Laboratories and small coating shops need to shut off a vacuum chamber from its pump, so that the chamber can be vented while the pump stays cold or running. Many of their benches have neither compressed air nor a control cabinet. They need a hand-operated vacuum gate valve for DN 160 lines. It is used fully open or fully shut, is mounted in any position, and must stay in either state with no hand on it. The user evens out the pressure roughly before opening.

The valve replaces a spacer in existing lines, so its face-to-face length is fixed. The housing must stay bolted in the line while the moving parts and seals are serviced with ordinary hand tools. One person fits it, often overhead.

We build 1,500 a year. We have CNC machining, sheet-metal work, welding and a clean assembly room. Regular suppliers provide castings, forgings, extrusions, plastic and rubber mouldings, springs, surface treatment and standard parts.

| Need | Target or limit |
|---|---|
| Connections, both faces | ISO-F 160: eight M10 screws on 200 mm, centring ring 153 mm |
| Face to face | 70 mm |
| Free passage when open | 150 mm, the bore of the line |
| Overall length | 750 mm at most |
| Reach from the long centre line | 140 mm at most |
| Mass | 10 kg at most |
| Pressure across the shut valve | 1.6 bar from either side (set by the line's relief valves) |
| Pressure difference at opening | up to 30 mbar |
| Working vacuum | 10⁻⁷ mbar |
| Temperature | 120 °C at the line, 80 °C at the hand end |
| Hand force | 200 N at most |
| Time to open or shut | 5 s at most |
| Life between services | 20,000 cycles |
| Works cost | €450 at most |

## Design

**Loads from the line**

1. **Seal size sets the forces.** A 152 x 3.53 mm FKM O-ring fits just outside the 150 mm bore, on a mean diameter of 155.6 mm. It encloses 190 cm², so 1.6 bar gives 3.0 kN from either side and 30 mbar gives 57 N. I estimate 1,850 N to squeeze the ring, or 3.8 N per mm of its length. A hand gives 200 N, so the closing needs leverage.

**Clearing the port**

2. **The gate slides straight out.** A gate swung through 90° needs a pivot 112 mm away to clear the bore. Even if it starts and ends on the centre line, its arc bulges 33 mm sideways, so the pocket would reach 33 + 83 = 116 mm. With some 30 mm outside that for the housing joint's seal and screws, it passes the 140 mm allowed. A sliding 166 mm plate moves 166 mm and stops 8 mm clear of the bore. This costs length, which the 750 mm limit allows.

**Pressing without rubbing**

3. **Two plates spread apart.** A wedge would drag the ring over its seat. Instead a 6 mm gate and a 7 mm counter plate travel together, stop on a PEEK buffer, and then part. The gate seals and the counter plate bears on the opposite wall, so the closing force stays inside the housing.

4. **Balls push near the rim.** A central linkage pressing with 1,850 N would bow a 6 mm aluminium plate by about 0.4 mm, half the ring's squeeze. Eighteen pairs of 8 mm balls on a 64 mm radius push close to the seal. A 10.2 mm guide carries them.

5. **The ramps end in flats.** The guide moves 13 mm: 11 along the ramps and 2 onto the flats. The gate lifts 2.18 mm and the counter plate 1.30 mm. The gate ramp starts at about 22° and runs out level, so leverage grows with the load. On the flats neither seal nor pressure pushes the shaft back.

6. **The squeeze comes from the stack.** The ring stands 3.53 − 2.55 = 0.98 mm out of its dovetail groove, and the gate stops 0.12 mm off the seat. The squeeze is 0.86 / 3.53 = 24%. In travel the ring clears the seat by 1.32 mm.

7. **A leaf spring brings the plates back.** A stainless 301 leaf, 0.8 x 56 mm with about 53 mm free, has a stiffness of 12EI/L³ = 37 N/mm. Formed 1.15 mm beyond its fitted shape (this preform isn't in the model yet), it pulls 42 N at rest.

8. **Rails keep the pack level.** Two grooved PEEK rollers straddle 4 mm rails with 0.35 mm play each way. With 0.1 mm more between guide and plate, the ring still clears by about 0.87 mm beside the rollers, less the cast rails' tolerance, which is still to be settled. If it nears 0.35 mm, the rails must be milled.

**Working it by hand**

9. **Push, then swing.** A screw spindle of 4 mm pitch would need 45 turns for the 179 mm stroke, far too slow for 5 s. A push rod does it in one movement. At each end a slot in the guide tube curves round into a notch. Swinging the handle 45° cams the rod home, and the notch holds it. I estimate 270 N peak in the rod and 150 N at the grip.

10. **The tube takes the handle's lever.** At the grip's end 200 N makes 24 Nm. Two guide rings 57.8 mm apart pass this to the tube as 415 N each. The slider turns on the shaft, so the gate pack does not turn. Two sprung acetal pads rub on the tube and keep the handle in its notch.

11. **O-rings seal the shaft.** A welded bellows for this stroke would take a large share of the €450. Two 14 x 2.5 mm rings squeezed 14%, with grease between them, seal the polished 14 mm shaft. The air pushes it inward with only 154 mm² x 0.1 N/mm² = 15 N.

**A housing that opens in the line**

12. **Two aluminium castings.** Stainless steel is 2.9 times as dense and would pass 10 kg. Milling the body from solid starts with an 8.2 kg slug and a deep pocket. Gravity die casting with a sand core gives pocket and rails directly, and 1,500 a year carries the moulds. The bonnet's flat walls are 6 mm thick: over a 170 mm span, air pressure gives pb²/2t² = 40 MPa.

13. **The joint follows the body's rim.** The body's side of it is turned with the rim. Two M8 swing screws at 14 Nm pull with about 8.7 kN each. With the gate open, the upper part needs to come out only about 35 mm before the gate leaves the body.

14. **Bare materials inside.** Aluminium, stainless steel, PEEK, FKM and a little vacuum grease face the vacuum, without anodising. The gate groove, the buffer and the gate's blind screw holes are vented.

**Making**

- Body, bonnet: cast A356, T6, with stock on machined faces; then turned and milled.
- Gate, counter plate, ball guide, block: milled from 6061-T6; the plates' rims are turned first.
- Slider, end cap, grip, seal spacer: turned 6061-T6. The guide tube is turned, then its slot is milled.
- Shaft, handle stud: turned stainless 303; the shaft is ground and polished.
- Guide bush, roller: turned bronze. Buffer, glide rollers: turned PEEK. Friction pads: turned acetal.
- Leaf spring: laser-cut and bent. Clamp and nut bars: sawn and drilled stainless 304.
- Swing eyes: C45 square bar, sawn, turned, drilled and blackened.
- Pad springs: coiled stainless wire.
- Bought: O-rings, guide rings, 36 balls, pins, dowels, screws, nuts and washers.

**Assembly**

1. Fit the ring to the gate and lay the nut bar in place. Screw the leaf down under its clamp bar, then add balls, guide, rollers, second balls and counter plate, and screw this to the nut bar.
2. Join shaft, slider, rings, pads, tube, block, bush and cap.
3. Put seals and spacer in the bonnet's neck, pass the shaft through and screw on the block. Fit roller, stud and grip.
4. Fasten the pack to the shaft through the counter plate's oblong window.
5. Press buffer and dowels into the body, add the bonnet ring and the eyes, join the halves and tighten the swing screws.
6. Test movement and leakage.

**Check against the brief**

| Target | Verdict |
|---|---|
| ISO-F 160, both faces | Met: eight M10 on 200 mm, recess 153.2 mm |
| Face to face | Met: 70 mm |
| Free passage | Met: 150 mm |
| Length | Met: 667 mm of 750 |
| Reach | Met: 122 mm of 140, at the body's edge |
| Mass | Met: 8.5 kg of 10 |
| 1.6 bar either way | Open: the balls pass their limit; see below |
| Opening at 30 mbar | To be tested: about 42 + 37 x 0.87 = 74 N pull against 57 N plus 4 N weight |
| 10⁻⁷ mbar | To be tested |
| 120 / 80 °C | To be tested; at 80 °C the aluminium grip can burn a bare hand and needs an insulating sleeve |
| Hand force | To be tested: estimate 150 N |
| 5 s | To be tested |
| Stays put, any position | To be tested: pads against the handle's weight |
| Service in the line | Met: two screws free the upper part |
| One person, overhead | To be tried: the body can go up first, alone |
| 20,000 cycles | To be tested |
| €450 | Not costed, quotes still to be obtained; cored castings, O-rings and bar-turned parts serve it |

The balls are the weak spot. Closing puts 1,850 / 18 = 103 N on the average pair, or 3.9 GPa between balls (p³ = 6FE*²/π³R², with R = 2 mm and E* = 110 GPa). With 1.6 bar from the seat side it is about 270 N and 5.4 GPa, above the usual 4.2 GPa bearing limit. Marks of a few microns are possible, so this stays open. Larger balls would make the pack too thick for 70 mm. Short rollers, which touch along a line, must replace them, and the pressure on the aluminium tracks must be worked out.

The opening margin is also small: rails cast 0.35 mm off would use up its 13 N, and a ring that sticks after long closure would eat into it. The leaf must become thicker, and its fatigue be calculated. Between the notches the user must hold the handle.

design.py (build123d, millimetres) builds the pieces and their assembly, and ends with product, the parts list, where each made piece names the folder of its shop programs. Its other words: bodies: what moves as one, the first standing still; joins: how the copies of a body hold; joints: a tree, each at 0 in the pose drawn; after: joints that move first; holds_by: the pair that keeps a setting, or hand, or load; flexible: thin and springy; stops: copies that meet at the end of a range; followers: pushed along until they touch; springs: their two ends; order: each copy with the way it comes from, and how far; show: about six seconds of the product at work; stands: false if it is held, hung or bolted down; mounted: what a wall, door or bench holds; comes_out: pulls right out; pushed: stays until it is moved on; part_of: the larger machine; in_place: wound, tied or threaded where it sits; yearly: how many are made in a year; spec: the ratings, loads, sizes and flows of such a product. Part 1 of 2:

FILE: design.py
"""Push-rod vacuum gate valve, DN 160 ISO-F, with a ball lock."""
from functools import cache
from math import asin, cos, degrees, hypot, radians, sin, tan

from build123d import *


# Body. Port axis Z, stroke along X; the seat is on the -Z side.
BODY_R, BODY_T, BODY_EDGE, BORE_R = 117.5, 70, 0.8, 75
RECESS_R, RECESS_DEEP, RECESS_EDGE = 76.6, 4.5, 0.4  # ISO-F 160 (ISO 1609) centring recess, 153 H11
BOLT_R, BOLTS, BOLT_D, BOLT_DEEP, BOLT_SINK = 100, 8, 10, 17, 11.5  # ISO-F 160 bolt circle, M10
SEAT_Z, SEAT_R, SEAT_CUT = 13.5, 84, 7  # both seats, and the room turned before each
ROOM_Z, ROOM_R, ROOM_END, ROOM_STOP, ROOM_FILLET = 14, 85, 97, 85.5, 3  # cored gate pocket
RAIL_Y, RAIL_T, RAIL_ROUND = 78.5, 4, 1.5  # rails along the pocket's sides
BUFFER_D, BUFFER_DEEP, BUFFER_TIGHT, BUFFER_VENT = 24, 7, 0.08, 2  # the plates' stop
REAM_STOCK, REAM_SHORT = 0.25, 0.5  # the step that the reamer leaves in the buffer's seat
DOWEL_D, DOWEL_L, DOWEL_Z, DOWEL_IN, DOWEL_HOLE, DOWEL_DEEP = 4, 12, 25.5, 7, 4.1, 9  # place the bonnet on the body
STOCK, DRAFT = 1.5, 2  # machining stock and draft of the castings
WEB, TROUGH_Y, TROUGH_FLOOR, TROUGH_TOP = 15, 99, 18, 50  # troughs in the rim
CHEEK_X, CHEEK_Y = 44, 110  # cheeks that cradle the pivot pins
CORD, GROOVE_DEEP = 3.53, 2.7  # O-ring section and groove depth
JOINT_Y, JOINT_Z, JOINT_CORNER, JOINT_GROOVE, JOINT_FLOOR = 91, 19.5, 9, 5, 2  # bonnet seal

# Swing screws, tightened to 14 Nm
SWING_Y, PIVOT_X, PIN_D, PIN_L = 106.5, 29, 8, 36  # pin
EYE, EYE_SHANK, EYE_SQUARE, EYE_L, EYE_HOLE = 16, 15.5, 17, 37, 19
CHANNEL_X, CHANNEL_W, CHANNEL_ROUND, HOOK, EYE_BORE = 15, 16.4, 3.5, 45, 8.1  # the eye's channel, and the slant of the pin's seat
SWING_D, SWING_L, SWING_SEAT_X, SWING_SEAT_D, SWING_SLOT = 8, 40, 94, 14, 8.4

# Bonnet, in the body's coordinates
RIM_R, RIM_Z, RIM_X, RIM_Y = 147.5, 29, 70, 116
ARROW_R, ARROW_H = 3, 0.6  # raised triangle that tells the seat side
HOLLOW_R, HOLLOW_X, HOLLOW_Y = (123.5, 140.5), 75, (7, 109.5)
SHELL_X, SHELL_R, SHELL_Z, SHELL_ROUND = 167, 95, 20, 9
NECK_X, NECK_T, SQUARE, SQUARE_ROUND = 281, 13.5, 70, 6
BOSS_X, BOSS_D, RAMP_X = 247, 14, 258
CAP_SCREW_D, CAP_SCREW_PITCH, CAP_SCREW_L, CAP_SCREW_DEEP, CAP_SCREW_HOLE = 6, 55, 35, 15, 6.6
SHAFT_HOLE, SEAL_BORE, SEAL_CORD, SEAL_ROOM, SEAL_LEAD = 14.5, 18.3, 2.5, 3.4, 1.5  # sliding shaft seals, squeezed 14%
SPACER_D, SPACER_BORE, SPACER_L, GREASE_D, GREASE_W = 18.2, 14.3, 5, 16, 2

# Gate pack. Each plate has its inner face on z = 0, the other plate above it.
PLATE_R, GATE_T, COUNTER_T, PLATE_EDGE, GAP = 83, 6, 7, 0.5, 10.4
SEAL_R, DOVETAIL, DOVETAIL_DEEP, DOVETAIL_ANGLE, LIP_R, DROP_HOLE = 77.8, 6.2, 2.55, 55, 0.3, 6.5  # for O-ring 152 x 3.53
WINDOW_D, WINDOW_X, WINDOW_Y = 35, -16, 27.5
OBLONG_X, OBLONG_W, OBLONG_L = 50, 22, 36
GATE_ROW_X, COUNTER_ROW_X, ROW_PITCH, ROW_SCREWS, ROW_DEEP = -31, 32, 15, 4, 7.8
BAR_W, BAR_L, BAR_T, BAR_ROUND, LEDGE_H, LEDGE_ROUND = 12, 56, 4, 1, 5, 2
LEAF_T, LEAF_FLAT, LEAF_BEND_R = 0.8, 8, 4
BALL_D, BALL_R, BALL_ANGLES = 8, 64, (21, 30, 42, 58, 79, 101, 122, 145, 168)  # closer toward the shaft, so that the locked balls share the load evenly
RAMP_L, FLAT_L, SEAT_GAP = 11, 3, 0.12  # ball tracks, and what the locked gate stands off its seat while the counter plate bears on its own; seats and flats are held to 0.03
GUIDE_R, GUIDE_Y, GUIDE_T, GUIDE_END, SOCKET_D = 73, 77, 10.2, 78, 8.1
GUIDE_WINDOW, GUIDE_WINDOW_W, GUIDE_WINDOW_R, NUT_X, NUT_BAY = (-43, 53), 94, 25, 61, 22
GLIDE_Y, GLIDE_SOCKET, GLIDE_D, GLIDE_WAIST, GLIDE_GROOVE, GLIDE_LEAD = 74, 18, 17.8, 7.6, 4.7, 0.8  # glide rollers
FORK_W, FORK_L, STUB_HOLE, GUIDE_ROUND = 6, 10, 5.1, 5.5

# Hand actuator. X positions are measured from the port axis.
BLOCK_T, BLOCK_RECESS, SET_SCREW_Z, SNIFF_W, SNIFF_DEEP = 25, 13, 20.5, 4, 0.8
BUSH_D, BUSH_L, BUSH_FLANGE, BUSH_FLANGE_T = 20, 42, 26, 3
TUBE_D, TUBE_BORE, TUBE_L = 66, 56, 230
TUBE_THREAD, FINE, SPIGOT_L, CAP_SPIGOT, TUBE_LEAD = 62, 1.5, 12, 10, (0.6, 1.5)
RELIEF, RELIEF_DEEP = 3, 1.1  # thread reliefs
CAP_D, CAP_T, CAP_FLOOR = 67, 13.5, 3
SLOT_W, CAM_OUTER, CAM_INNER, CAM_END, NOTCH_L = 20, 25, 8, 24.5, 8
SHUT_X, HANDLE_X, OPEN_X = 336, 349, 515  # the handle's axis: locked, as drawn, open
HANDLE_ANGLE, SWING = 45, 45  # the slot's place round the tube, and the handle's swing into a notch
SLIDER_D, SLIDER_IN, SLIDER_OUT, SLIDER_FLAT = 55, 42, 28, 26
HUB, HUB_BORE, HUB_RECESS, HUB_PLAY = 12, 10.6, 24, 0.2  # the slider's hub floats on the shaft
RING_W, RING_T, RING_SEAT, RING_GROOVE, RING_LIP, RING_GAP = 8, 1.5, 52.9, 8.2, 2, 2  # guide rings
PAD_D, PAD_L, PAD_TIP, PAD_HOLE, PAD_FLOOR = 8, 7, 2, 8.2, 8  # friction pads
SPRING_D, SPRING_WIRE, SPRING_FREE = 7.5, 1.1, 17.5
SHAFT_D, JOURNAL_D, TANG_L, TAPER_X, TAPER_L = 14, 10, 6, 91, 7.5
STUB_D, STUB_L, TAIL_D, TAIL_L = 5, 18.5, 6, 10  # the shaft's threads
ROLLER_D, ROLLER_BORE = 19.7, 16
FOOT_D, FOOT_PITCH, FOOT_NECK, STUD_IN, STUD_HOLE = 12, 1.25, 10.2, 16, 19.5  # the stud's thread in the slider
STUD_D, STUD_OUT, STUD_KEY, STUD_KEY_DEEP = 10, 18, 5, 6  # its thread in the grip, with a socket to tighten it by
COLLAR_D, COLLAR_Z, COLLAR_T, FLARE_H, FLARE_R = 39, 34, 3.5, 9, 14
GRIP_D, GRIP_TOP, GRIP_ROUND, GRIP_HOLE, GRIP_SPOT = 25, 120, 1.5, 25, 3

FIT = 0.04  # play of close fits
M4_CLEAR, M4_SINK = 4.5, 9  # holes for ISO 10642 M4

# Worked out
AXIS_Z = BODY_R
BLOCK_X = NECK_X + BLOCK_T
LOCK, STROKE = HANDLE_X - SHUT_X, OPEN_X - HANDLE_X
GATE_LIFT, COUNTER_LIFT = SEAT_Z - GAP / 2 - GATE_T - SEAT_GAP, SEAT_Z - GAP / 2 - COUNTER_T
FLAT_DEEP = BALL_D - (GAP + GATE_LIFT + COUNTER_LIFT) / 2
BALL_Z = (COUNTER_LIFT - GATE_LIFT) / 2
GUIDE_X = LOCK / 2
SEAL_DEEP = BUSH_FLANGE_T + SEAL_LEAD + 2 * SEAL_ROOM + SPACER_L
GRIP_Z = COLLAR_Z + COLLAR_T + FLARE_H
SPRING_L = TUBE_BORE / 2 - PAD_L - PAD_FLOOR - 0.04
ROLLER_L = COLLAR_Z - SLIDER_FLAT - 0.2
SHOULDER_Z = HANDLE_X - HUB - GUIDE_END
TAIL_Z = SHOULDER_Z + 2 * HUB + HUB_PLAY
RING_X = RING_LIP + RING_GROOVE / 2 - SLIDER_IN, SLIDER_OUT - RING_LIP - RING_GROOVE / 2
BUFFER_L = ROOM_STOP + BUFFER_DEEP - PLATE_R
LEAF_RISE = 2 * LEDGE_H + LEAF_T - GAP
ROW = [(k - (ROW_SCREWS - 1) / 2) * ROW_PITCH for k in range(ROW_SCREWS)]
SOCKETS = [(GUIDE_X + BALL_R * cos(radians(a)), side * BALL_R * sin(radians(a))) for side in (1, -1) for a in BALL_ANGLES]
BALL_PAIRS = len(SOCKETS)
GLIDES = [(GUIDE_X, GLIDE_Y), (GUIDE_X, -GLIDE_Y)]
BOLT_HOLES = [(p.position.X, p.position.Y) for p in PolarLocations(BOLT_R, BOLTS, 180 / BOLTS)]
CORNERS = [(p.position.X, p.position.Y) for p in GridLocations(CAP_SCREW_PITCH, CAP_SCREW_PITCH, 2, 2)]
CHANNEL_L, CHANNEL_Y = 2 * EYE_L, SWING_Y - EYE / 2 - 1
UP = (Align.CENTER, Align.CENTER, Align.MIN)
DOWN = (Align.CENTER, Align.CENTER, Align.MAX)


def turned(*points):
    """The solid of a half section, given as (radius, z), about Z."""
    with BuildPart() as part:
        with BuildSketch(Plane.XZ):
            Polygon(*points, align=None)
        revolve(axis=Axis.Z)
    return part.part


def ring(outside, bore, length):
    return turned((bore / 2, 0), (outside / 2, 0), (outside / 2, length), (bore / 2, length))


# ---------------------------------------------------------------- body and bonnet

@cache
def rails():
    """A rib along each side of the pocket, through body and bonnet. It stands between the plates and keeps the pack square."""
    w, foot, back = RAIL_T / 2, RAIL_T / 2 + 2 * RAIL_ROUND, ROOM_R + 5
    half = [(RAIL_Y, w), (ROOM_R, w), (ROOM_R, foot), (back, foot)]
    with BuildPart() as rail:
        with BuildSketch(Plane.YZ.offset(-BODY_R)) as section:
            Polygon(*[(y, -z) for y, z in half], *reversed(half), align=None)
            fillet(section.vertices().filter_by(lambda v: abs(v.Y) < foot - 1), RAIL_ROUND)
        extrude(amount=BODY_R + NECK_X)
        mirror(about=Plane.XZ)
    return rail.part


@cache
def body_room():
    """The cored pocket, with stock left on both seats."""
    with BuildPart() as room:
        with BuildSketch() as plan:
            Circle(ROOM_END)
            Rectangle(BODY_R + 30, 2 * ROOM_END, align=(Align.MIN, Align.CENTER))
            Rectangle(4 * BODY_R, 2 * ROOM_R, mode=Mode.INTERSECT)
            split(bisect_by=Plane.YZ.offset(-ROOM_STOP))
            fillet(plan.vertices().filter_by(lambda v: v.X < 0 and hypot(v.X, v.Y) > ROOM_END - 0.1), 6)
        extrude(amount=ROOM_Z, both=True)
        fillet(room.edges().filter_by(lambda e: abs(e.center().Z) > 1 and e.center().X < BODY_R), ROOM_FILLET)
        add(rails(), mode=Mode.SUBTRACT)
        rise = ROOM_Z - SEAT_Z + STOCK
        for side in (1, -1):
            seat = [(0, SEAT_Z - STOCK), (PLATE_R - 0.5 - rise, SEAT_Z - STOCK), (PLATE_R + 0.5, ROOM_Z + 1), (0, ROOM_Z + 1)]
            add(turned(*[(r, side * z) for r, z in seat]), mode=Mode.SUBTRACT)
    return room.part


@cache
def body_troughs():
    """Four troughs in the rim, which run out from a web on the parting plane."""
    flare = (TROUGH_TOP - TROUGH_FLOOR) / 2 / (BODY_R - TROUGH_Y)
    with BuildPart() as troughs:
        for way, start, floor in ((-1, WEB / 2, TROUGH_Y), (1, WEB / 2, CHEEK_Y), (1, CHEEK_X, TROUGH_Y)):
            with BuildPart() as trough:
                for x in (start, RIM_X + 2):
                    low = floor - (x - start) * tan(radians(DRAFT))
                    half = TROUGH_FLOOR / 2 + (floor - TROUGH_Y) * flare
                    with BuildSketch(Plane.YZ.offset(way * x)) as section:
                        Polygon((low, -half), (low + 30, -half - 30 * flare), (low + 30, half + 30 * flare), (low, half), align=None)
                        fillet(section.vertices().group_by(Axis.X)[0], 6)
                loft()
                fillet(trough.faces().sort_by(Axis.X)[-(way < 0)].edges().sort_by(Axis.Y)[:-1], 2)
        mirror(about=Plane.XZ)
    return troughs.part


def joint_groove():
    """The bonnet seal's groove, round the pocket's mouth. Its walls run along the stroke, as the pocket's do."""
    with BuildPart() as groove:
        with BuildSketch(Plane.YZ):
            for grow, mode in ((JOINT_GROOVE / 2, Mode.ADD), (-JOINT_GROOVE / 2, Mode.SUBTRACT)):
                RectangleRounded(2 * (JOINT_Y + grow), 2 * (JOINT_Z + grow), JOINT_CORNER + grow, mode=mode)
        extrude(amount=BODY_R + 5)
        Cylinder(BODY_R - GROOVE_DEEP, BODY_T, rotation=(0, 0, 180), mode=Mode.SUBTRACT)
        fillet(groove.edges().filter_by(lambda e: all(v.X < BODY_R for v in e.vertices())), JOINT_FLOOR)
    return groove.part


def pin_seat():
    """A round-bottomed slot that leans away from the bonnet, so that the screw's pull hooks the pin in."""
    with BuildPart() as seat:
        with BuildSketch(Plane.XZ):
            SlotCenterToCenter(PIN_L, PIN_D + FIT, rotation=90)
            split(bisect_by=Plane.YZ)
        revolve(axis=Axis.Z, revolution_arc=-180)
        with BuildSketch(Plane.XZ):
            SlotCenterToCenter(PIN_L, PIN_D + FIT, rotation=90)
        extrude(amount=-30)
    return Pos(PIVOT_X, SWING_Y) * Rot(0, 0, HOOK) * seat.part


def make_body():
    face = BODY_T / 2
    half = [(BORE_R, SEAT_Z - SEAT_CUT), (SEAT_R, SEAT_Z - SEAT_CUT), (SEAT_R, SEAT_Z), (BORE_R + 0.5, SEAT_Z), (BORE_R, SEAT_Z + 0.5), (BORE_R, face - RECESS_DEEP),
            (RECESS_R, face - RECESS_DEEP), (RECESS_R, face - RECESS_EDGE), (RECESS_R + RECESS_EDGE, face), (BODY_R - BODY_EDGE, face), (BODY_R, face - BODY_EDGE)]
    with BuildPart() as body:
        add(turned(*half, *[(r, -z) for r, z in reversed(half)]))
        add([body_room(), body_troughs(), joint_groove()], mode=Mode.SUBTRACT)
        for turn in (0, 180):
            with Locations(Rot(turn, 0, 0) * Pos(0, 0, face)), Locations(*BOLT_HOLES):
                CounterSinkHole(BOLT_D / 2, BOLT_SINK / 2, BOLT_DEEP, 90)
        for side in (1, -1):
            with BuildSketch(Plane((CHANNEL_X + CHANNEL_L / 2, side * CHANNEL_Y, 0), x_dir=(1, 0, 0), z_dir=(0, side, 0))):
                RectangleRounded(CHANNEL_L, CHANNEL_W, CHANNEL_ROUND)
            extrude(amount=30, mode=Mode.SUBTRACT)
        with Locations(Rot(0, 0, 0), Rot(180, 0, 0)):
            add(pin_seat(), mode=Mode.SUBTRACT)
        with BuildSketch(Plane.YZ.offset(BODY_R)):
            with GridLocations(0, 2 * DOWEL_Z, 1, 2):
                Circle(DOWEL_D / 2)
        extrude(amount=-DOWEL_DEEP, mode=Mode.SUBTRACT)
        with Locations(Plane.YZ.offset(-PLATE_R)):
            CounterBoreHole((BUFFER_D - REAM_STOCK) / 2, BUFFER_D / 2, BUFFER_L - REAM_SHORT, BUFFER_L)
    return body.part


def make_buffer():
    """Both plates stop on it, and slide across it as they spread. The hole vents its seat."""
    r, vent = (BUFFER_D + BUFFER_TIGHT) / 2, BUFFER_VENT / 2
    return turned((vent, 0), (r - 0.5, 0), (r, 1), (r, BUFFER_L), (vent, BUFFER_L))


@cache
def bonnet_room():
    with BuildPart() as room:
        with BuildSketch():
            with Locations((SHELL_X, 0)):
                Circle(ROOM_R)
                Rectangle(SHELL_X - 40, 2 * ROOM_R, align=(Align.MAX, Align.CENTER))
        extrude(amount=ROOM_Z, both=True)
        fillet(room.edges().filter_by(lambda e: abs(e.center().Z) > 1 and e.center().X > RIM_X), ROOM_FILLET)
        add(rails(), mode=Mode.SUBTRACT)
    return room.part


@cache
def bonnet_blank():
    """The outside of the bonnet as cast, with stock on the joint and on the neck."""
    with BuildPart() as rim:
        with BuildSketch() as plan:
            Circle(RIM_R)
            Rectangle(2 * RIM_R, 2 * RIM_Y, mode=Mode.INTERSECT)
            split(bisect_by=Plane.YZ.offset(RIM_X))
            Circle(BODY_R - STOCK - 1, mode=Mode.SUBTRACT)
            fillet(plan.vertices().filter_by(lambda v: abs(v.Y) > SWING_Y), 4)
        extrude(amount=RIM_Z, taper=DRAFT)
        fillet(rim.edges().group_by(Axis.Z)[-1].sort_by_distance((0, 0, 0))[1:], 2)
    with BuildPart() as shell:
        with BuildSketch():
            with Locations((SHELL_X, 0)):
                Circle(SHELL_R)
                Rectangle(SHELL_X - RIM_X, 2 * SHELL_R, align=(Align.MAX, Align.CENTER))
        extrude(amount=SHELL_Z, taper=DRAFT)
        fillet(shell.edges().group_by(Axis.Z)[-1].sort_by(Axis.X)[1:], SHELL_ROUND)
        Cylinder(HOLLOW_R[0], 2 * RIM_Z, mode=Mode.SUBTRACT)
    with BuildPart() as neck:
        with BuildSketch():
            with Locations((NECK_X - NECK_T - 1, 0)):
                Rectangle(NECK_T + STOCK + 2, SQUARE + 1, align=(Align.MIN, Align.CENTER))
        extrude(amount=SQUARE / 2, taper=1.5)
        fillet(neck.edges().filter_by(Axis.X).group_by(Axis.Z)[-1], SQUARE_ROUND)
        with BuildSketch(Plane.XZ):
            Polygon((BOSS_X, 0), (NECK_X - NECK_T + 2, 0), (NECK_X - NECK_T + 2, SHELL_Z + 9), (RAMP_X, SHELL_Z - 1), (BOSS_X, SHELL_Z - 1), align=None)
        extrude(amount=CAP_SCREW_PITCH / 2, both=True)
    with BuildPart() as boss:
        with BuildSketch():
            SlotCenterToCenter(NECK_X - BOSS_X - BOSS_D, BOSS_D)
        extrude(amount=SQUARE / 2 - 2, taper=DRAFT)
        fillet(boss.edges().group_by(Axis.Z)[-1], 5.5)
    with BuildPart() as hollow:
        with BuildSketch(Plane.XY.offset(RIM_Z)) as mouth:
            Circle(HOLLOW_R[1])
            Circle(HOLLOW_R[0], mode=Mode.SUBTRACT)
            with Locations((HOLLOW_X, HOLLOW_Y[0])):
                Rectangle(RIM_R, HOLLOW_Y[1] - HOLLOW_Y[0], align=Align.MIN, mode=Mode.INTERSECT)
            fillet(mouth.vertices(), 5)
        extrude(amount=SHELL_Z - RIM_Z, taper=12)
        fillet(hollow.edges().group_by(Axis.Z)[0], 3)
        mirror(about=Plane.XZ)
    with BuildPart() as blank:
        add([rim.part, shell.part])
        fillet(blank.edges().filter_by(lambda e: e.center().Z > 1 and abs(e.center().Y) < SHELL_R and e.center().Z < SHELL_Z + 0.1
                                       and all(abs(hypot(v.X, v.Y) - RIM_R) < 1.5 for v in e.vertices())), 4)
        add(hollow.part, mode=Mode.SUBTRACT)
        fillet([edge for wire in blank.faces().sort_by(Axis.Z)[-1].inner_wires() for edge in wire.edges()], 1.5)
        with Locations(*[((NECK_X + BOSS_X) / 2, side * CAP_SCREW_PITCH / 2) for side in (1, -1)]):
            add(boss.part)
        fillet(blank.edges(Select.NEW).filter_by(lambda e: e.center().Z > 1), 3)
        add(neck.part)
        mirror(about=Plane.XY)
        with BuildSketch(Plane((sum(HOLLOW_R) / 2, 0, -RIM_Z), x_dir=(-1, 0, 0), z_dir=(0, 0, -1))):
            RegularPolygon(ARROW_R, 3)
        extrude(amount=ARROW_H, taper=20)
    return blank.part


def make_bonnet():
    neck = Plane.YZ.offset(NECK_X)
    with BuildPart() as bonnet:
        add(bonnet_blank())
        add(bonnet_room(), mode=Mode.SUBTRACT)
        Cylinder(BODY_R, BODY_T, mode=Mode.SUBTRACT)
        split(bisect_by=neck, keep=Keep.BOTTOM)
        with Locations(neck):
            CounterBoreHole(SEAL_BORE / 2, BUSH_FLANGE / 2, BUSH_FLANGE_T, SEAL_DEEP)
            Hole(SHAFT_HOLE / 2, NECK_X - SHELL_X)
            with Locations((0, 0, -BUSH_FLANGE_T)):
                Cone(SEAL_BORE / 2, SEAL_BORE / 2 + SEAL_LEAD * tan(radians(30)), SEAL_LEAD, align=DOWN, mode=Mode.SUBTRACT)
            with Locations(*CORNERS):
                Hole(CAP_SCREW_D / 2, CAP_SCREW_DEEP)
        with BuildSketch(Plane.YZ.offset(SWING_SEAT_X)):
            with GridLocations(2 * SWING_Y, 0, 2, 1):
                Circle(SWING_SEAT_D / 2)
        extrude(amount=30, mode=Mode.SUBTRACT)
        with BuildSketch(Plane.YZ.offset(SWING_SEAT_X)):
            with GridLocations(2 * SWING_Y + 20, 0, 2, 1):
                SlotCenterToCenter(20, SWING_SLOT)
        extrude(amount=40, both=True, mode=Mode.SUBTRACT)
        with BuildSketch(Plane.YZ.offset(BODY_R - 1)):
            with GridLocations(0, 2 * DOWEL_Z, 1, 2):
                Circle(DOWEL_HOLE / 2)
        extrude(amount=DOWEL_DEEP + 1, mode=Mode.SUBTRACT)
    return bonnet.part


def make_swing_eye():
    """Pivot on the origin, the screw along X."""
    with BuildPart() as eye:
        with BuildSketch():
            Circle(EYE / 2)
            Rectangle(EYE_SQUARE, EYE, align=(Align.MIN, Align.CENTER))
            Circle(EYE_BORE / 2, mode=Mode.SUBTRACT)
        extrude(amount=EYE / 2, both=True)
        with BuildSketch(Plane.YZ.offset(EYE_SQUARE)):
            Circle(EYE_SHANK / 2)
        extrude(amount=EYE_L - EYE_SQUARE)
        with Locations(Plane.YZ.offset(EYE_L)):
            Hole(SWING_D / 2, EYE_HOLE)
    return eye.part


# ---------------------------------------------------------------- gate pack

@cache
def ball_track(lift):
    """From the ball at rest, a curved ramp that runs out into a flat: the locked gate puts no load on the shaft."""
    with BuildPart() as track:
        with BuildLine(Plane.XZ) as path:
            flat = Line((-RAMP_L - FLAT_L, lift), (-RAMP_L, lift))
            TangentArc(flat @ 1, (0, 0), tangent=(1, 0))
        with BuildSketch(Plane(path.line @ 0, z_dir=path.line % 0)):
            Circle(BALL_D / 2)
        sweep()
        for end in track.faces().filter_by(GeomType.PLANE):
            with BuildSketch(Plane(end.center(), x_dir=(0, 1, 0), z_dir=end.normal_at())):
                Circle(BALL_D / 2)
                split(bisect_by=Plane.XZ)
            revolve(axis=Axis(end.center(), (0, -1, 0)), revolution_arc=180)
    return track.part


def locking_plate(thick, lift, row_x):
    """A disc with a ledge for the leaf spring and a track for each ball."""
    with BuildPart() as plate:
        Cylinder(PLATE_R, thick, align=DOWN)
        chamfer(plate.edges().filter_by(GeomType.CIRCLE), PLATE_EDGE)
        with BuildSketch():
            with Locations((row_x, 0)):
                RectangleRounded(BAR_W, BAR_L, LEDGE_ROUND)
        extrude(amount=LEDGE_H)
        with Locations(*[(x, y, BALL_D / 2 - FLAT_DEEP - lift) for x, y in SOCKETS]):
            add(ball_track(lift), mode=Mode.SUBTRACT)
    return plate.part


def make_gate():
    floor = DOVETAIL / 2
    mouth = floor - DOVETAIL_DEEP / tan(radians(DOVETAIL_ANGLE))
    half = [(floor, -1), (floor, 0), (mouth, 0), (floor, DOVETAIL_DEEP)]
    with BuildPart() as gate:
        add(locking_plate(GATE_T, GATE_LIFT, GATE_ROW_X))
        with Locations(*[(GATE_ROW_X, y, LEDGE_H) for y in ROW]):
            Hole(2, ROW_DEEP)
        with BuildSketch(Plane.XZ) as groove:
            Polygon(*[(SEAL_R + r, z - GATE_T) for r, z in half], *[(SEAL_R - r, z - GATE_T) for r, z in reversed(half)], align=None)
            fillet(groove.vertices().sort_by_distance((SEAL_R, -GATE_T, 0))[:2], LIP_R)
        revolve(axis=Axis.Z, mode=Mode.SUBTRACT)
        with Locations((0, SEAL_R, -GATE_T)):  # lets the dovetail cutter in, and vents the groove
            Cylinder(DROP_HOLE / 2, DOVETAIL_DEEP, align=UP, mode=Mode.SUBTRACT)
    return gate.part


def make_counter_plate():
    with BuildPart() as plate:
        add(locking_plate(COUNTER_T, COUNTER_LIFT, COUNTER_ROW_X))
        with BuildSketch():
            with Locations((WINDOW_X, WINDOW_Y), (WINDOW_X, -WINDOW_Y)):
                Circle(WINDOW_D / 2)
            with Locations((OBLONG_X, 0)):
                SlotOverall(OBLONG_L, OBLONG_W, rotation=90)
        extrude(amount=-COUNTER_T, mode=Mode.SUBTRACT)
        with Locations(*[Pos(COUNTER_ROW_X, y, -COUNTER_T) * Rot(180, 0, 0) for y in ROW]):
            CounterSinkHole(M4_CLEAR / 2, M4_SINK / 2, counter_sink_angle=90)
    return plate.part


def make_ball_guide():
    """Each socket takes two balls, wetted with vacuum grease."""
    with BuildPart() as guide:
        with BuildSketch():
            with Locations((GUIDE_X, 0)):
                SlotOverall(2 * GUIDE_Y, 2 * GUIDE_R, rotation=90)
            split(bisect_by=Plane.YZ.offset(GUIDE_END), keep=Keep.BOTTOM)
            with Locations((sum(GUIDE_WINDOW) / 2, 0)):
                RectangleRounded(GUIDE_WINDOW[1] - GUIDE_WINDOW[0], GUIDE_WINDOW_W, GUIDE_WINDOW_R, mode=Mode.SUBTRACT)
            with Locations((NUT_X - NUT_BAY / 2, 0)):
                RectangleRounded(NUT_BAY, NUT_BAY, GUIDE_ROUND, mode=Mode.SUBTRACT)
            with Locations((GUIDE_END, 0)):
                SlotOverall(2 * FORK_L, FORK_W, mode=Mode.SUBTRACT)
            with Locations(*SOCKETS):
                Circle(SOCKET_D / 2, mode=Mode.SUBTRACT)
            with Locations(*GLIDES):
                Circle(GLIDE_SOCKET / 2, mode=Mode.SUBTRACT)
        extrude(amount=GUIDE_T / 2, both=True)
        with Locations(Plane.YZ.offset(GUIDE_END)):
            Hole(STUB_HOLE / 2, GUIDE_END - NUT_X + 1)
    return guide.part


def make_glide_roller():
    """It lies in the guide's edge, shut in by the plates, and its groove straddles a rail."""
    r, w = GLIDE_D / 2, GLIDE_GROOVE / 2
    half = [(GLIDE_WAIST / 2, w), (r - GLIDE_LEAD, w), (r, w + GLIDE_LEAD), (r, GUIDE_T / 2), (0, GUIDE_T / 2)]
    return turned(*half, *[(x, -z) for x, z in reversed(half)])


def make_leaf_spring():
    """The counter plate's end crosses to the gate's side, so that the leaf draws the plates together."""
    line = [(GATE_ROW_X - BAR_W / 2, LEAF_RISE / 2), (GATE_ROW_X + LEAF_FLAT, LEAF_RISE / 2), (COUNTER_ROW_X - LEAF_FLAT, -LEAF_RISE / 2), (COUNTER_ROW_X + BAR_W / 2, -LEAF_RISE / 2)]
    with BuildPart() as leaf:
        with BuildSketch(Plane.XZ):
            Polygon(*[(x, z - LEAF_T / 2) for x, z in line], *[(x, z + LEAF_T / 2) for x, z in reversed(line)], align=None)
        extrude(amount=BAR_L / 2, both=True)
        with Locations(*[(x, y) for x in (GATE_ROW_X, COUNTER_ROW_X) for y in ROW]):
            Hole(M4_CLEAR / 2)
    return leaf.part


def make_clamp_bar():
    with BuildPart() as bar:
        Box(BAR_W, BAR_L, BAR_T, align=UP)
        fillet(bar.edges().filter_by(Axis.Y), BAR_ROUND)
        with Locations(*[(0, y, BAR_T) for y in ROW]):
            CounterSinkHole(M4_CLEAR / 2, M4_SINK / 2, counter_sink_angle=90)
    return bar.part


def make_nut_bar():
    with BuildPart() as bar:
        Box(BAR_W, BAR_L, BAR_T, align=UP)
        fillet(bar.edges().filter_by(Axis.Y), BAR_ROUND)
        with Locations(*[(0, y) for y in ROW]):
            Hole(2)
    return bar.part


# ---------------------------------------------------------------- shaft and actuator

def make_shaft():
    """Along Z, from the shoulder that stops the ball guide."""
    taper, tip, end = TAPER_X - GUIDE_END, -TANG_L - STUB_L, TAIL_Z + TAIL_L
    stub, tail = STUB_D / 2, TAIL_D / 2
    with BuildPart() as shaft:
        add(turned((0, tip), (stub - 0.5, tip), (stub, tip + 0.5), (stub, -TANG_L), (JOURNAL_D / 2, -TANG_L), (JOURNAL_D / 2, taper), (SHAFT_D / 2, taper + TAPER_L),
                   (SHAFT_D / 2, SHOULDER_Z), (JOURNAL_D / 2, SHOULDER_Z), (JOURNAL_D / 2, TAIL_Z), (tail, TAIL_Z), (tail, end - 0.7), (tail - 0.7, end), (0, end)))
        with GridLocations(0, FORK_W - 2 * FIT + 4, 1, 2):
            Box(JOURNAL_D, 4, TANG_L, align=DOWN, mode=Mode.SUBTRACT)
    return shaft.part


def make_seal_spacer():
    """Its groove is packed with vacuum grease, which wets the shaft between the two seals."""
    return ring(SPACER_D, SPACER_BORE, SPACER_L) - Pos(0, 0, SPACER_L / 2) * Cylinder(GREASE_D / 2, GREASE_W)


def make_guide_bush():
    """Its nose fills the seal bore's lead-in."""
    bore, body, flange, nose = (SHAFT_D + FIT) / 2, (BUSH_D - FIT) / 2, (BUSH_FLANGE - FIT) / 2, -BUSH_FLANGE_T - SEAL_LEAD
    return turned((bore, nose), (SPACER_D / 2, nose), (SPACER_D / 2, -BUSH_FLANGE_T), (flange, -BUSH_FLANGE_T), (flange, 0), (body, 0), (body, BUSH_L - 0.5), (body - 0.5, BUSH_L), (bore, BUSH_L))


def make_block():
    with BuildPart() as block:
        with BuildSketch():
            RectangleRounded(SQUARE, SQUARE, SQUARE_ROUND)
            with Locations(*CORNERS):
                Circle(CAP_SCREW_HOLE / 2, mode=Mode.SUBTRACT)
        extrude(amount=BLOCK_T)
        with Locations((0, 0, BLOCK_T)):
            CounterBoreHole(BUSH_D / 2, TUBE_THREAD / 2, BLOCK_RECESS)
        with Locations((0, -SQUARE / 2)):  # groove for leak testing
            Box(SNIFF_W, SQUARE, SNIFF_DEEP, align=UP, mode=Mode.SUBTRACT)
        with Locations(Plane((-SQUARE / 2, 0, SET_SCREW_Z), z_dir=(-1, 0, 0))):
            Hole(1.5, 10)
    return block.part


def slot_outline():
    """The slot as seen along the handle: corners (x, y, radius), counter-clockwise."""
    shut, opened, w = SHUT_X - BLOCK_X, OPEN_X - BLOCK_X, SLOT_W / 2
    return [(shut - w, -w, CAM_OUTER), (opened + w, -w, CAM_OUTER), (opened + w, CAM_END, 6), (opened - w, CAM_END, 6),
            (opened - w, w, CAM_INNER), (shut + w, w, CAM_INNER), (shut + w, CAM_END, 6), (shut - w, CAM_END, 6)]


def make_guide_tube():
    """Along X from the block's face. The slot looks up Z and curves toward Y into a notch at each end."""
    r, crest, neck, end = TUBE_BORE / 2, TUBE_THREAD / 2, TUBE_THREAD / 2 - RELIEF_DEEP, TUBE_L + CAP_SPIGOT
    with BuildPart() as tube:
        add(Rot(0, 90, 0) * turned((r, TUBE_LEAD[1] - SPIGOT_L), (r + TUBE_LEAD[0], -SPIGOT_L), (crest - 1, -SPIGOT_L), (crest, 1 - SPIGOT_L), (crest, -RELIEF), (neck, -RELIEF), (neck, 0),
                                   (TUBE_D / 2, 0), (TUBE_D / 2, TUBE_L), (neck, TUBE_L), (neck, TUBE_L + RELIEF), (crest, TUBE_L + RELIEF), (crest, end - 1), (crest - 1, end),
                                   (r + TUBE_LEAD[0], end), (r, end - TUBE_LEAD[1])))
        with BuildSketch() as slot:  # the curves' walls are parallel to the slot's, not radial
            Polygon(*[(x, y) for x, y, _ in slot_outline()], align=None)
            for x, y, radius in slot_outline():
                fillet(slot.vertices().sort_by_distance((x, y, 0))[0], radius)
        extrude(amount=TUBE_D, mode=Mode.SUBTRACT)
        with BuildSketch(Plane.XY.rotated((-SWING, 0, 0))):
            with Locations(*[(x - BLOCK_X, -NOTCH_L / 2) for x in (SHUT_X, OPEN_X)]):
                SlotCenterToCenter(NOTCH_L, SLOT_W, rotation=90)
        extrude(amount=TUBE_D, mode=Mode.SUBTRACT)
    return tube.part


def make_end_cap():
    """A cup over the tube's end, so that the bore runs on inside it."""
    thread, floor = TUBE_THREAD / 2, CAP_T - CAP_FLOOR
    return turned((thread, 0), (CAP_D / 2, 0), (CAP_D / 2, CAP_T - 1), (CAP_D / 2 - 1, CAP_T), (0, CAP_T), (0, floor), (thread, floor))


def make_slider():
    """Along X, the handle along Z. Two guide rings, far apart, pass the handle's lever to the tube; the greased hub only pushes and pulls the shaft."""
    r, bore, recess = SLIDER_D / 2, HUB_BORE / 2, HUB_RECESS / 2
    with BuildPart() as slider:
        add(Rot(0, 90, 0) * turned((bore, -HUB), (recess, -HUB), (recess, -SLIDER_IN), (r - 0.5, -SLIDER_IN), (r, 0.5 - SLIDER_IN),
                                   (r, SLIDER_OUT - 0.5), (r - 0.5, SLIDER_OUT), (recess, SLIDER_OUT), (recess, HUB), (bore, HUB)))
        with Locations(*[Plane.YZ.offset(x - RING_GROOVE / 2) for x in RING_X]):
            add(ring(TUBE_BORE, RING_SEAT, RING_GROOVE), mode=Mode.SUBTRACT)
        with Locations((0, 0, SLIDER_FLAT)):
            Cylinder(SLOT_W / 2, 5, align=UP, mode=Mode.SUBTRACT)
            Hole(FOOT_D / 2, STUD_HOLE)
        with Locations(*[Rot(turn, 0, 0) * Pos(0, 0, PAD_FLOOR) for turn in (90, -90)]):
            Cylinder(PAD_HOLE / 2, r, align=UP, mode=Mode.SUBTRACT)
    return slider.part


def make_friction_pad():
    """Two rub dry on opposite sides of the tube's bore, so that the handle stays in its notch."""
    r = PAD_D / 2
    return turned((0, 0), (r, 0), (r, PAD_L - 1), (PAD_TIP / 2, PAD_L), (0, PAD_L))


def make_pad_spring():
    return ring(SPRING_D, SPRING_D - 2 * SPRING_WIRE, SPRING_L)


def make_roller():
    return ring(ROLLER_D, ROLLER_BORE, ROLLER_L)


def make_handle_stud():
    """Z is measured from the shaft's axis."""
    r, journal, foot, top = STUD_D / 2, ROLLER_BORE / 2 - FIT, SLIDER_FLAT - STUD_IN, GRIP_Z + STUD_OUT
    with BuildPart() as stud:
        with BuildSketch(Plane.XZ):
            with BuildLine():
                lower = Polyline((0, foot), (FOOT_D / 2 - 1, foot), (FOOT_D / 2, foot + 1), (FOOT_D / 2, SLIDER_FLAT - RELIEF), (FOOT_NECK / 2, SLIDER_FLAT - RELIEF), (FOOT_NECK / 2, SLIDER_FLAT), (journal, SLIDER_FLAT),
                                 (journal, COLLAR_Z), (COLLAR_D / 2 - 0.5, COLLAR_Z), (COLLAR_D / 2, COLLAR_Z + 0.5), (COLLAR_D / 2, COLLAR_Z + COLLAR_T))
                flare = RadiusArc(lower @ 1, (GRIP_D / 2, GRIP_Z), FLARE_R)
                Polyline(flare @ 1, (r - RELIEF_DEEP, GRIP_Z), (r - RELIEF_DEEP, GRIP_Z + RELIEF), (r, GRIP_Z + RELIEF), (r, top - 1), (r - 1, top), (0, top), lower @ 0)
            make_face()
        revolve(axis=Axis.Z)
        with Locations((0, 0, top)):
            Hole(STUD_KEY / 2, STUD_KEY_DEEP + 2)
        with BuildSketch(Plane.XY.offset(top)):
            RegularPolygon(STUD_KEY / 2 + FIT, 6, major_radius=False)
        extrude(amount=-STUD_KEY_DEEP, mode=Mode.SUBTRACT)
    return stud.part


def make_grip():
    with BuildPart() as grip:
        Cylinder(GRIP_D / 2, GRIP_TOP - GRIP_Z, align=UP)
        fillet(grip.edges().sort_by(Axis.Z)[-1], GRIP_ROUND)
        Cylinder(STUD_D / 2, GRIP_HOLE, align=UP, mode=Mode.SUBTRACT)
        with Locations((0, 0, GRIP_TOP - GRIP_Z)):
            Cone(0, GRIP_SPOT / 2, GRIP_SPOT / 2, align=DOWN, mode=Mode.SUBTRACT)
    return grip.part


# ---------------------------------------------------------------- bought parts

def hexagon(across_flats, height):
    return extrude(RegularPolygon(across_flats / 2, 6, major_radius=False), height)


def cap_screw(d, length, head, key):
    return turned((0, -length), (d / 2 - 0.6, -length), (d / 2, 0.6 - length), (d / 2, 0), (head / 2, 0), (head / 2, 0.9 * d), (head / 2 - 0.1 * d, d), (0, d)) - Pos(0, 0, 0.45 * d) * hexagon(key, d)


def countersunk_m4(length):
    return turned((0, -length), (1.6, -length), (2, 0.4 - length), (2, -2.48), (4.48, 0), (0, 0)) - Pos(0, 0, -1.76) * hexagon(2.5, 2)


def nut(d, across_flats, height):
    return hexagon(across_flats, height) - Cylinder(d / 2, height, align=UP)


def o_ring(bore, cord):
    return Torus((bore + cord) / 2, cord / 2)


def guide_ring():
    """A strip with a slanted gap, about Z."""
    return Pos(0, 0, -RING_W / 2) * ring(RING_SEAT + 2 * RING_T, RING_SEAT, RING_W) - Pos(0, RING_SEAT / 2) * Rot(0, 45, 0) * Box(RING_GAP, 4 * RING_T, 2 * RING_W)


def bonnet_seal():
    """A round O-ring, as it lies in its groove, unstretched; a film of grease keeps it there until the bonnet is on."""
    radius = BODY_R - GROOVE_DEEP / 2
    outline = Plane.YZ * RectangleRounded(2 * JOINT_Y * radius / (BODY_R - GROOVE_DEEP + JOINT_FLOOR), 2 * JOINT_Z, JOINT_CORNER)
    loop = (extrude(outline, BODY_R) & Cylinder(radius, BODY_T, rotation=(0, 0, 180))).faces().sort_by(Axis.X)[-1].outer_wire()
    return sweep(Plane(loop @ 0, z_dir=loop % 0) * Circle(CORD / 2), loop, is_frenet=True)


# ---------------------------------------------------------------- assembly

PORT = Pos(0, 0, AXIS_Z) * Rot(90, 0, 0)
GATE = PORT * Pos(0, 0, -GAP / 2)
COUNTER = PORT * Rot(180, 0, 0) * Pos(0, 0, -GAP / 2)
HANDLE = Pos(HANDLE_X, 0, AXIS_Z) * Rot(90 - HANDLE_ANGLE, 0, 0)
PADS = [HANDLE * Rot(turn, 0, 0) for turn in (90, -90)]


def on_rod(x, y=0, z=0):
    return Pos(x, y, AXIS_Z + z) * Rot(0, 90, 0)

if __name__ == "__main__":
    eye, pin, ball = make_swing_eye(), turned((0, 0), (3.2, 0), (4, 0.8), (4, PIN_L - 0.8), (3.2, PIN_L), (0, PIN_L)), Sphere(BALL_D / 2)
    swing_screw, block_screw = cap_screw(SWING_D, SWING_L, 13, 6), cap_screw(CAP_SCREW_D, CAP_SCREW_L, 10, 5)
    plate_screw, gate_screw = countersunk_m4(16), countersunk_m4(10) - Cylinder(0.5, 30)
    shaft_seal, seal_x = o_ring(SHAFT_D, SEAL_CORD), NECK_X - SEAL_DEEP
    tail_nut = nut(6, 10, 5.2) + Pos(0, 0, 5.2) * turned((3, 0), (4.7, 0), (4, 1.8), (3, 1.8))
    dowel, glide = turned((0, 0), (1.6, 0), (2, 0.4), (2, DOWEL_L - 0.4), (1.6, DOWEL_L), (0, DOWEL_L)), make_glide_roller()
    assembly = Compound(children=[
        PORT * make_body(),  # Body-1
        on_rod(-PLATE_R - BUFFER_L) * make_buffer(),  # Buffer-1
        *[on_rod(BODY_R - DOWEL_IN, y) * dowel for y in (DOWEL_Z, -DOWEL_Z)],  # Dowel
        PORT * make_bonnet(),  # Bonnet-1
        PORT * bonnet_seal(),  # Bonnet seal-1
        *[PORT * Pos(PIVOT_X, y) * eye for y in (SWING_Y, -SWING_Y)],  # Swing eye
        *[PORT * Pos(PIVOT_X, y, -PIN_L / 2) * pin for y in (SWING_Y, -SWING_Y)],  # Pivot pin
        *[on_rod(SWING_SEAT_X, 0, z) * swing_screw for z in (SWING_Y, -SWING_Y)],  # Swing screw
        GATE * make_gate(),  # Gate-1
        GATE * Pos(0, 0, DOVETAIL_DEEP - GATE_T - CORD / 2) * o_ring(152, CORD),  # Gate seal-1
        GATE * Pos(GATE_ROW_X, 0, LEDGE_H + LEAF_T) * make_clamp_bar(),  # Clamp bar-1
        *[GATE * Pos(GATE_ROW_X, y, LEDGE_H + LEAF_T + BAR_T) * gate_screw for y in ROW],  # Gate screw
        PORT * make_leaf_spring(),  # Leaf spring-1
        COUNTER * make_counter_plate(),  # Counter plate-1
        COUNTER * Pos(COUNTER_ROW_X, 0, LEDGE_H + LEAF_T) * make_nut_bar(),  # Nut bar-1
        *[COUNTER * Pos(COUNTER_ROW_X, y, -COUNTER_T) * Rot(180, 0, 0) * plate_screw for y in ROW],  # Plate screw
        PORT * make_ball_guide(),  # Ball guide-1
        *[PORT * Pos(x, y) * glide for x, y in GLIDES],  # Glide roller
        *[PORT * Pos(x, y, BALL_Z + side * BALL_D / 2) * ball for side in (-1, 1) for x, y in SOCKETS],  # Ball
        on_rod(GUIDE_END) * Rot(0, 0, 90) * make_shaft(),  # Shaft-1
        on_rod(NUT_X - 1) * ring(10, 5.3, 1),  # Guide washer-1
        on_rod(NUT_X - 6) * nut(5, 8, 5),  # Guide nut-1
        *[on_rod(seal_x + SEAL_ROOM / 2 + k * (SEAL_ROOM + SPACER_L)) * shaft_seal for k in (0, 1)],  # Shaft seal
        on_rod(seal_x + SEAL_ROOM) * make_seal_spacer(),  # Seal spacer-1
        on_rod(NECK_X) * make_guide_bush(),  # Guide bush-1
        on_rod(NECK_X) * make_block(),  # Block-1
        *[on_rod(BLOCK_X, y, z) * block_screw for y, z in CORNERS],  # Block screw
        Pos(NECK_X + SET_SCREW_Z, 0, AXIS_Z + TUBE_THREAD / 2 + 3) * (Cylinder(1.5, 3, align=DOWN) - Pos(0, 0, -1.3) * hexagon(1.5, 2)),  # Set screw-1
        HANDLE * Pos(BLOCK_X - HANDLE_X, 0) * make_guide_tube(),  # Guide tube-1
        on_rod(BLOCK_X + TUBE_L) * make_end_cap(),  # End cap-1
        HANDLE * make_slider(),  # Slider-1
        *[HANDLE * Pos(x, 0) * Rot(0, 90, 0) * guide_ring() for x in RING_X],  # Guide ring
        *[side * Pos(0, 0, PAD_FLOOR) * make_pad_spring() for side in PADS],  # Pad spring
        *[side * Pos(0, 0, PAD_FLOOR + SPRING_L) * make_friction_pad() for side in PADS],  # Friction pad
        on_rod(GUIDE_END + TAIL_Z) * ring(18, 6.4, 1.6),  # Slider washer-1
        on_rod(GUIDE_END + TAIL_Z + 1.6) * tail_nut,  # Slider nut-1
        HANDLE * Pos(0, 0, SLIDER_FLAT + 0.1) * make_roller(),  # Roller-1
        HANDLE * make_handle_stud(),  # Handle stud-1
        HANDLE * Pos(0, 0, GRIP_Z) * make_grip(),  # Grip-1
    ])


def copies(name, first, last):
    return [f"{name}-{k}" for k in range(first, last + 1)]


def thread(male, d, pitch, start, end, axis=2):
    return {"male": male, "d": d, "pitch": pitch, "from": [start * (k == axis) for k in range(3)], "to": [end * (k == axis) for k in range(3)]}


def made(name, material, finish, **more):
    return {name: {"folder": name.lower().replace(" ", "_"), "material": material, "finish": finish, **more}}


def put(names, way, travel):
    return {"put": [names] if isinstance(names, str) else names, "from": way, "travel": travel}


def into_notch(end, back):
    """The handle's way along the middle of a cam curve, and on to the end of the notch."""
    r, wall = (CAM_OUTER + CAM_INNER) / 2, (TUBE_D + TUBE_BORE) / 4
    curve = [(r * (1 - sin(radians(a))), degrees(asin(r * (1 - cos(radians(a))) / wall))) for a in range(0, 91, 15)]
    return [{"move": {"stroke": end + back * x, "swing": turn}, "seconds": 0.1 if turn < SWING else 0.3, "steady": True} for x, turn in [*curve, (0, SWING)]]


CAST, WROUGHT, STAINLESS = "aluminium A356", "aluminium 6061-T6", "stainless steel 303"
FRONT, BACK, OUT, IN, TOP = [0, -1, 0], [0, 1, 0], [1, 0, 0], [-1, 0, 0], [0, 0, 1]
SIDES = (1, 1), (2, -1)  # the copies of a pair: number and side
RADIAL = [0, -cos(radians(HANDLE_ANGLE)), sin(radians(HANDLE_ANGLE))]
ACROSS = [0, -RADIAL[2], RADIAL[1]]
LOCKING, PARKING = into_notch(-LOCK, 1), into_notch(STROKE, -1)
SHUT, OPEN = {"stroke": -LOCK, "swing": SWING}, {"stroke": STROKE, "swing": SWING}
NOTCH, BRAKE = ["Roller-1", "Guide tube-1"], ["Friction pad-1", "Guide tube-1"]

product = {
    "name": "Push-rod vacuum gate valve DN 160 ISO-F",
    "yearly": 1500,
    "pieces": {
        **made("Body", CAST, "aluminium"),
        **made("Buffer", "PEEK", "beige plastic"),
        **made("Bonnet", CAST, "aluminium"),
        **made("Swing eye", "steel C45", "blackened steel"),
        **made("Gate", WROUGHT, "aluminium"),
        **made("Counter plate", WROUGHT, "aluminium"),
        **made("Ball guide", WROUGHT, "aluminium"),
        **made("Glide roller", "PEEK", "beige plastic"),
        **made("Leaf spring", "stainless spring steel 301", "stainless steel", flexible=True),
        **made("Clamp bar", "stainless steel 304", "stainless steel"),
        **made("Nut bar", "stainless steel 304", "stainless steel"),
        **made("Shaft", STAINLESS, "stainless steel"),
        **made("Seal spacer", WROUGHT, "aluminium"),
        **made("Guide bush", "bronze CuSn12", "bronze"),
        **made("Block", WROUGHT, "anodised aluminium", threads=[thread(False, TUBE_THREAD, FINE, BLOCK_T, BLOCK_T - SPIGOT_L)]),
        **made("Guide tube", WROUGHT, "black anodised aluminium", threads=[thread(True, TUBE_THREAD, FINE, -SPIGOT_L, -RELIEF, 0), thread(True, TUBE_THREAD, FINE, TUBE_L + CAP_SPIGOT, TUBE_L + RELIEF, 0)]),
        **made("End cap", WROUGHT, "anodised aluminium", threads=[thread(False, TUBE_THREAD, FINE, 0, CAP_SPIGOT)]),
        **made("Slider", WROUGHT, "anodised aluminium", threads=[thread(False, FOOT_D, FOOT_PITCH, SLIDER_FLAT, SLIDER_FLAT - STUD_IN)]),
        **made("Friction pad", "acetal (POM)", "white plastic"),
        **made("Pad spring", "stainless spring steel 301", "stainless steel"),
        **made("Roller", "bronze CuSn12", "bronze"),
        **made("Handle stud", STAINLESS, "stainless steel", threads=[thread(True, FOOT_D, FOOT_PITCH, SLIDER_FLAT - STUD_IN, SLIDER_FLAT - RELIEF), thread(True, STUD_D, 1.5, GRIP_Z + STUD_OUT, GRIP_Z + RELIEF)]),
        **made("Grip", WROUGHT, "black anodised aluminium", threads=[thread(False, STUD_D, 1.5, 0, STUD_OUT)]),
        "Bonnet seal": {"bought": "FKM O-ring 145.6 x 3.53", "material": "rubber FKM", "finish": "black rubber", "grams": 8.5},
        "Gate seal": {"bought": "ORING 152x3.53", "material": "rubber FKM"},
        "Shaft seal": {"bought": f"ORING {SHAFT_D}x{SEAL_CORD}", "material": "rubber FKM"},
        "Guide ring": {"bought": f"split guide ring for bore {TUBE_BORE}, {RING_W} x {RING_T}, carbon-filled PTFE", "material": "PTFE", "finish": "black plastic", "grams": 4, "flexible": True},
        "Dowel": {"bought": f"ISO2338 {DOWEL_D}x{DOWEL_L}", "material": "stainless steel 303", "finish": "stainless steel"},
        "Pivot pin": {"bought": f"hardened dowel pin ISO 8734, {PIN_D} x {PIN_L}", "material": "bearing steel 100Cr6", "finish": "steel", "grams": 14},
        "Swing screw": {"bought": f"ISO4762 M{SWING_D}x{SWING_L}", "finish": "blackened steel"},
        "Block screw": {"bought": f"ISO4762 M{CAP_SCREW_D}x{CAP_SCREW_L}", "material": "stainless steel 304", "finish": "stainless steel"},
        "Plate screw": {"bought": "ISO10642 M4x16", "material": "stainless steel 304", "finish": "stainless steel"},
        "Gate screw": {"bought": "vented countersunk screw M4 x 10, A2", "material": "stainless steel 304", "finish": "stainless steel", "grams": 1.2, "threads": [thread(True, 4, 0.7, -2.5, -10)]},
        "Set screw": {"bought": "ISO4026 M3x3", "material": "stainless steel 304", "finish": "stainless steel"},
        "Ball": {"bought": f"BALL {BALL_D}", "material": "stainless steel 440C", "finish": "stainless steel"},
        "Guide washer": {"bought": "ISO7089 M5", "material": "stainless steel 304", "finish": "stainless steel"},
        "Guide nut": {"bought": "all-metal lock nut M5, A2", "material": "stainless steel 304", "finish": "stainless steel", "grams": 1.4, "threads": [thread(False, 5, 0.8, 0, 5)]},
        "Slider washer": {"bought": "large washer ISO 7093, M6, A2", "material": "stainless steel 304", "finish": "stainless steel", "grams": 2.8},
        "Slider nut": {"bought": "ISO7040 M6", "material": "stainless steel 304", "finish": "stainless steel"},
    },
    "bodies": {
        "frame": ["Body-1"],
        "rod": ["Shaft-1", "Ball guide-1", "Guide washer-1", "Guide nut-1", "Slider washer-1", "Slider nut-1", *copies("Glide roller", 1, 2), *copies("Ball", 1, 2 * BALL_PAIRS)],
        "handle": ["Slider-1", "Handle stud-1", "Roller-1", "Grip-1", *copies("Guide ring", 1, 2), *copies("Pad spring", 1, 2), *copies("Friction pad", 1, 2)],
        "leaf": ["Leaf spring-1"],
        "gate": ["Gate-1", "Gate seal-1", "Clamp bar-1", *copies("Gate screw", 1, ROW_SCREWS)],
        "counter": ["Counter plate-1", "Nut bar-1", *copies("Plate screw", 1, ROW_SCREWS)],
        **{f"{name} {k}": [f"Swing {name}-{k}"] for k in (1, 2) for name in ("eye", "screw")},
    },
    "joins": [[name, "Body-1", "press"] for name in ("Buffer-1", "Dowel-1", "Dowel-2")] + [[*pair, "glue"] for pair in (  # all outside the vacuum
        ("Guide bush-1", "Block-1"), ("Pivot pin-1", "Body-1"), ("Pivot pin-2", "Body-1"),  # retaining compound; a flange or seat carries the load
        ("Handle stud-1", "Slider-1"), ("Grip-1", "Handle stud-1"), ("End cap-1", "Guide tube-1"), ("Guide tube-1", "Block-1"))],  # thread locker
    "joints": [
        # Shut or open, the flank of a notch holds the rod, and the pads keep the handle in that notch
        {"name": "stroke", "type": "slide", "on": "frame", "moves": "rod", "at": [NECK_X, 0, AXIS_Z], "axis": OUT, "range": [-LOCK, STROKE], "holds_by": NOTCH},
        {"name": "swing", "type": "hinge", "on": "rod", "moves": "handle", "at": [HANDLE_X, 0, AXIS_Z], "axis": IN, "range": [0, SWING], "holds_by": BRAKE},
        {"name": "overrun", "type": "slide", "on": "rod", "moves": "leaf", "at": [0, 0, AXIS_Z], "axis": OUT, "range": [0, LOCK]},
        {"name": "gate lift", "type": "slide", "on": "leaf", "moves": "gate", "at": [0, GAP / 2, AXIS_Z], "axis": BACK, "range": [0, GATE_LIFT]},
        {"name": "counter lift", "type": "slide", "on": "leaf", "moves": "counter", "at": [0, -GAP / 2, AXIS_Z], "axis": FRONT, "range": [0, COUNTER_LIFT]},
        *[{"name": f"slacken {k}", "type": "screw", "on": f"eye {k}", "moves": f"screw {k}", "at": [SWING_SEAT_X, 0, AXIS_Z + up * SWING_Y], "axis": OUT, "pitch": 1.25,
           "range": [0, 10 * 360], "comes_out": True} for k, up in SIDES],
        *[{"name": f"swing clear {k}", "type": "hinge", "on": "frame", "moves": f"eye {k}", "at": [PIVOT_X, 0, AXIS_Z + up * SWING_Y], "axis": [0, -up, 0],
           "range": [0, 123], "after": {f"slacken {k}": 4 * 360}, "holds_by": [f"Swing screw-{k}", "Bonnet-1"]} for k, up in SIDES],
    ],
    "followers": [
        {"joint": "swing", "between": NOTCH, "pushed": True},  # the cam starts the swing and the hand ends it
        {"joint": "overrun", "between": ["Gate-1", "Buffer-1"], "toward": -1},  # the leaf pushes it down the ramps; on the flats the seat's friction holds the plates
        {"joint": "gate lift", "between": ["Gate-1", "Ball-1"], "toward": -1},
        {"joint": "counter lift", "between": ["Counter plate-1", f"Ball-{BALL_PAIRS + 1}"], "toward": -1},
    ],
    "stops": [{"joint": "stroke", "at": -LOCK, "between": NOTCH}],  # the same two end the stroke in the outer notch
    "springs": [{"copy": "Leaf spring-1", "from": ["gate", [GATE_ROW_X, -LEAF_RISE / 2, AXIS_Z]], "to": ["counter", [COUNTER_ROW_X, LEAF_RISE / 2, AXIS_Z]]}],
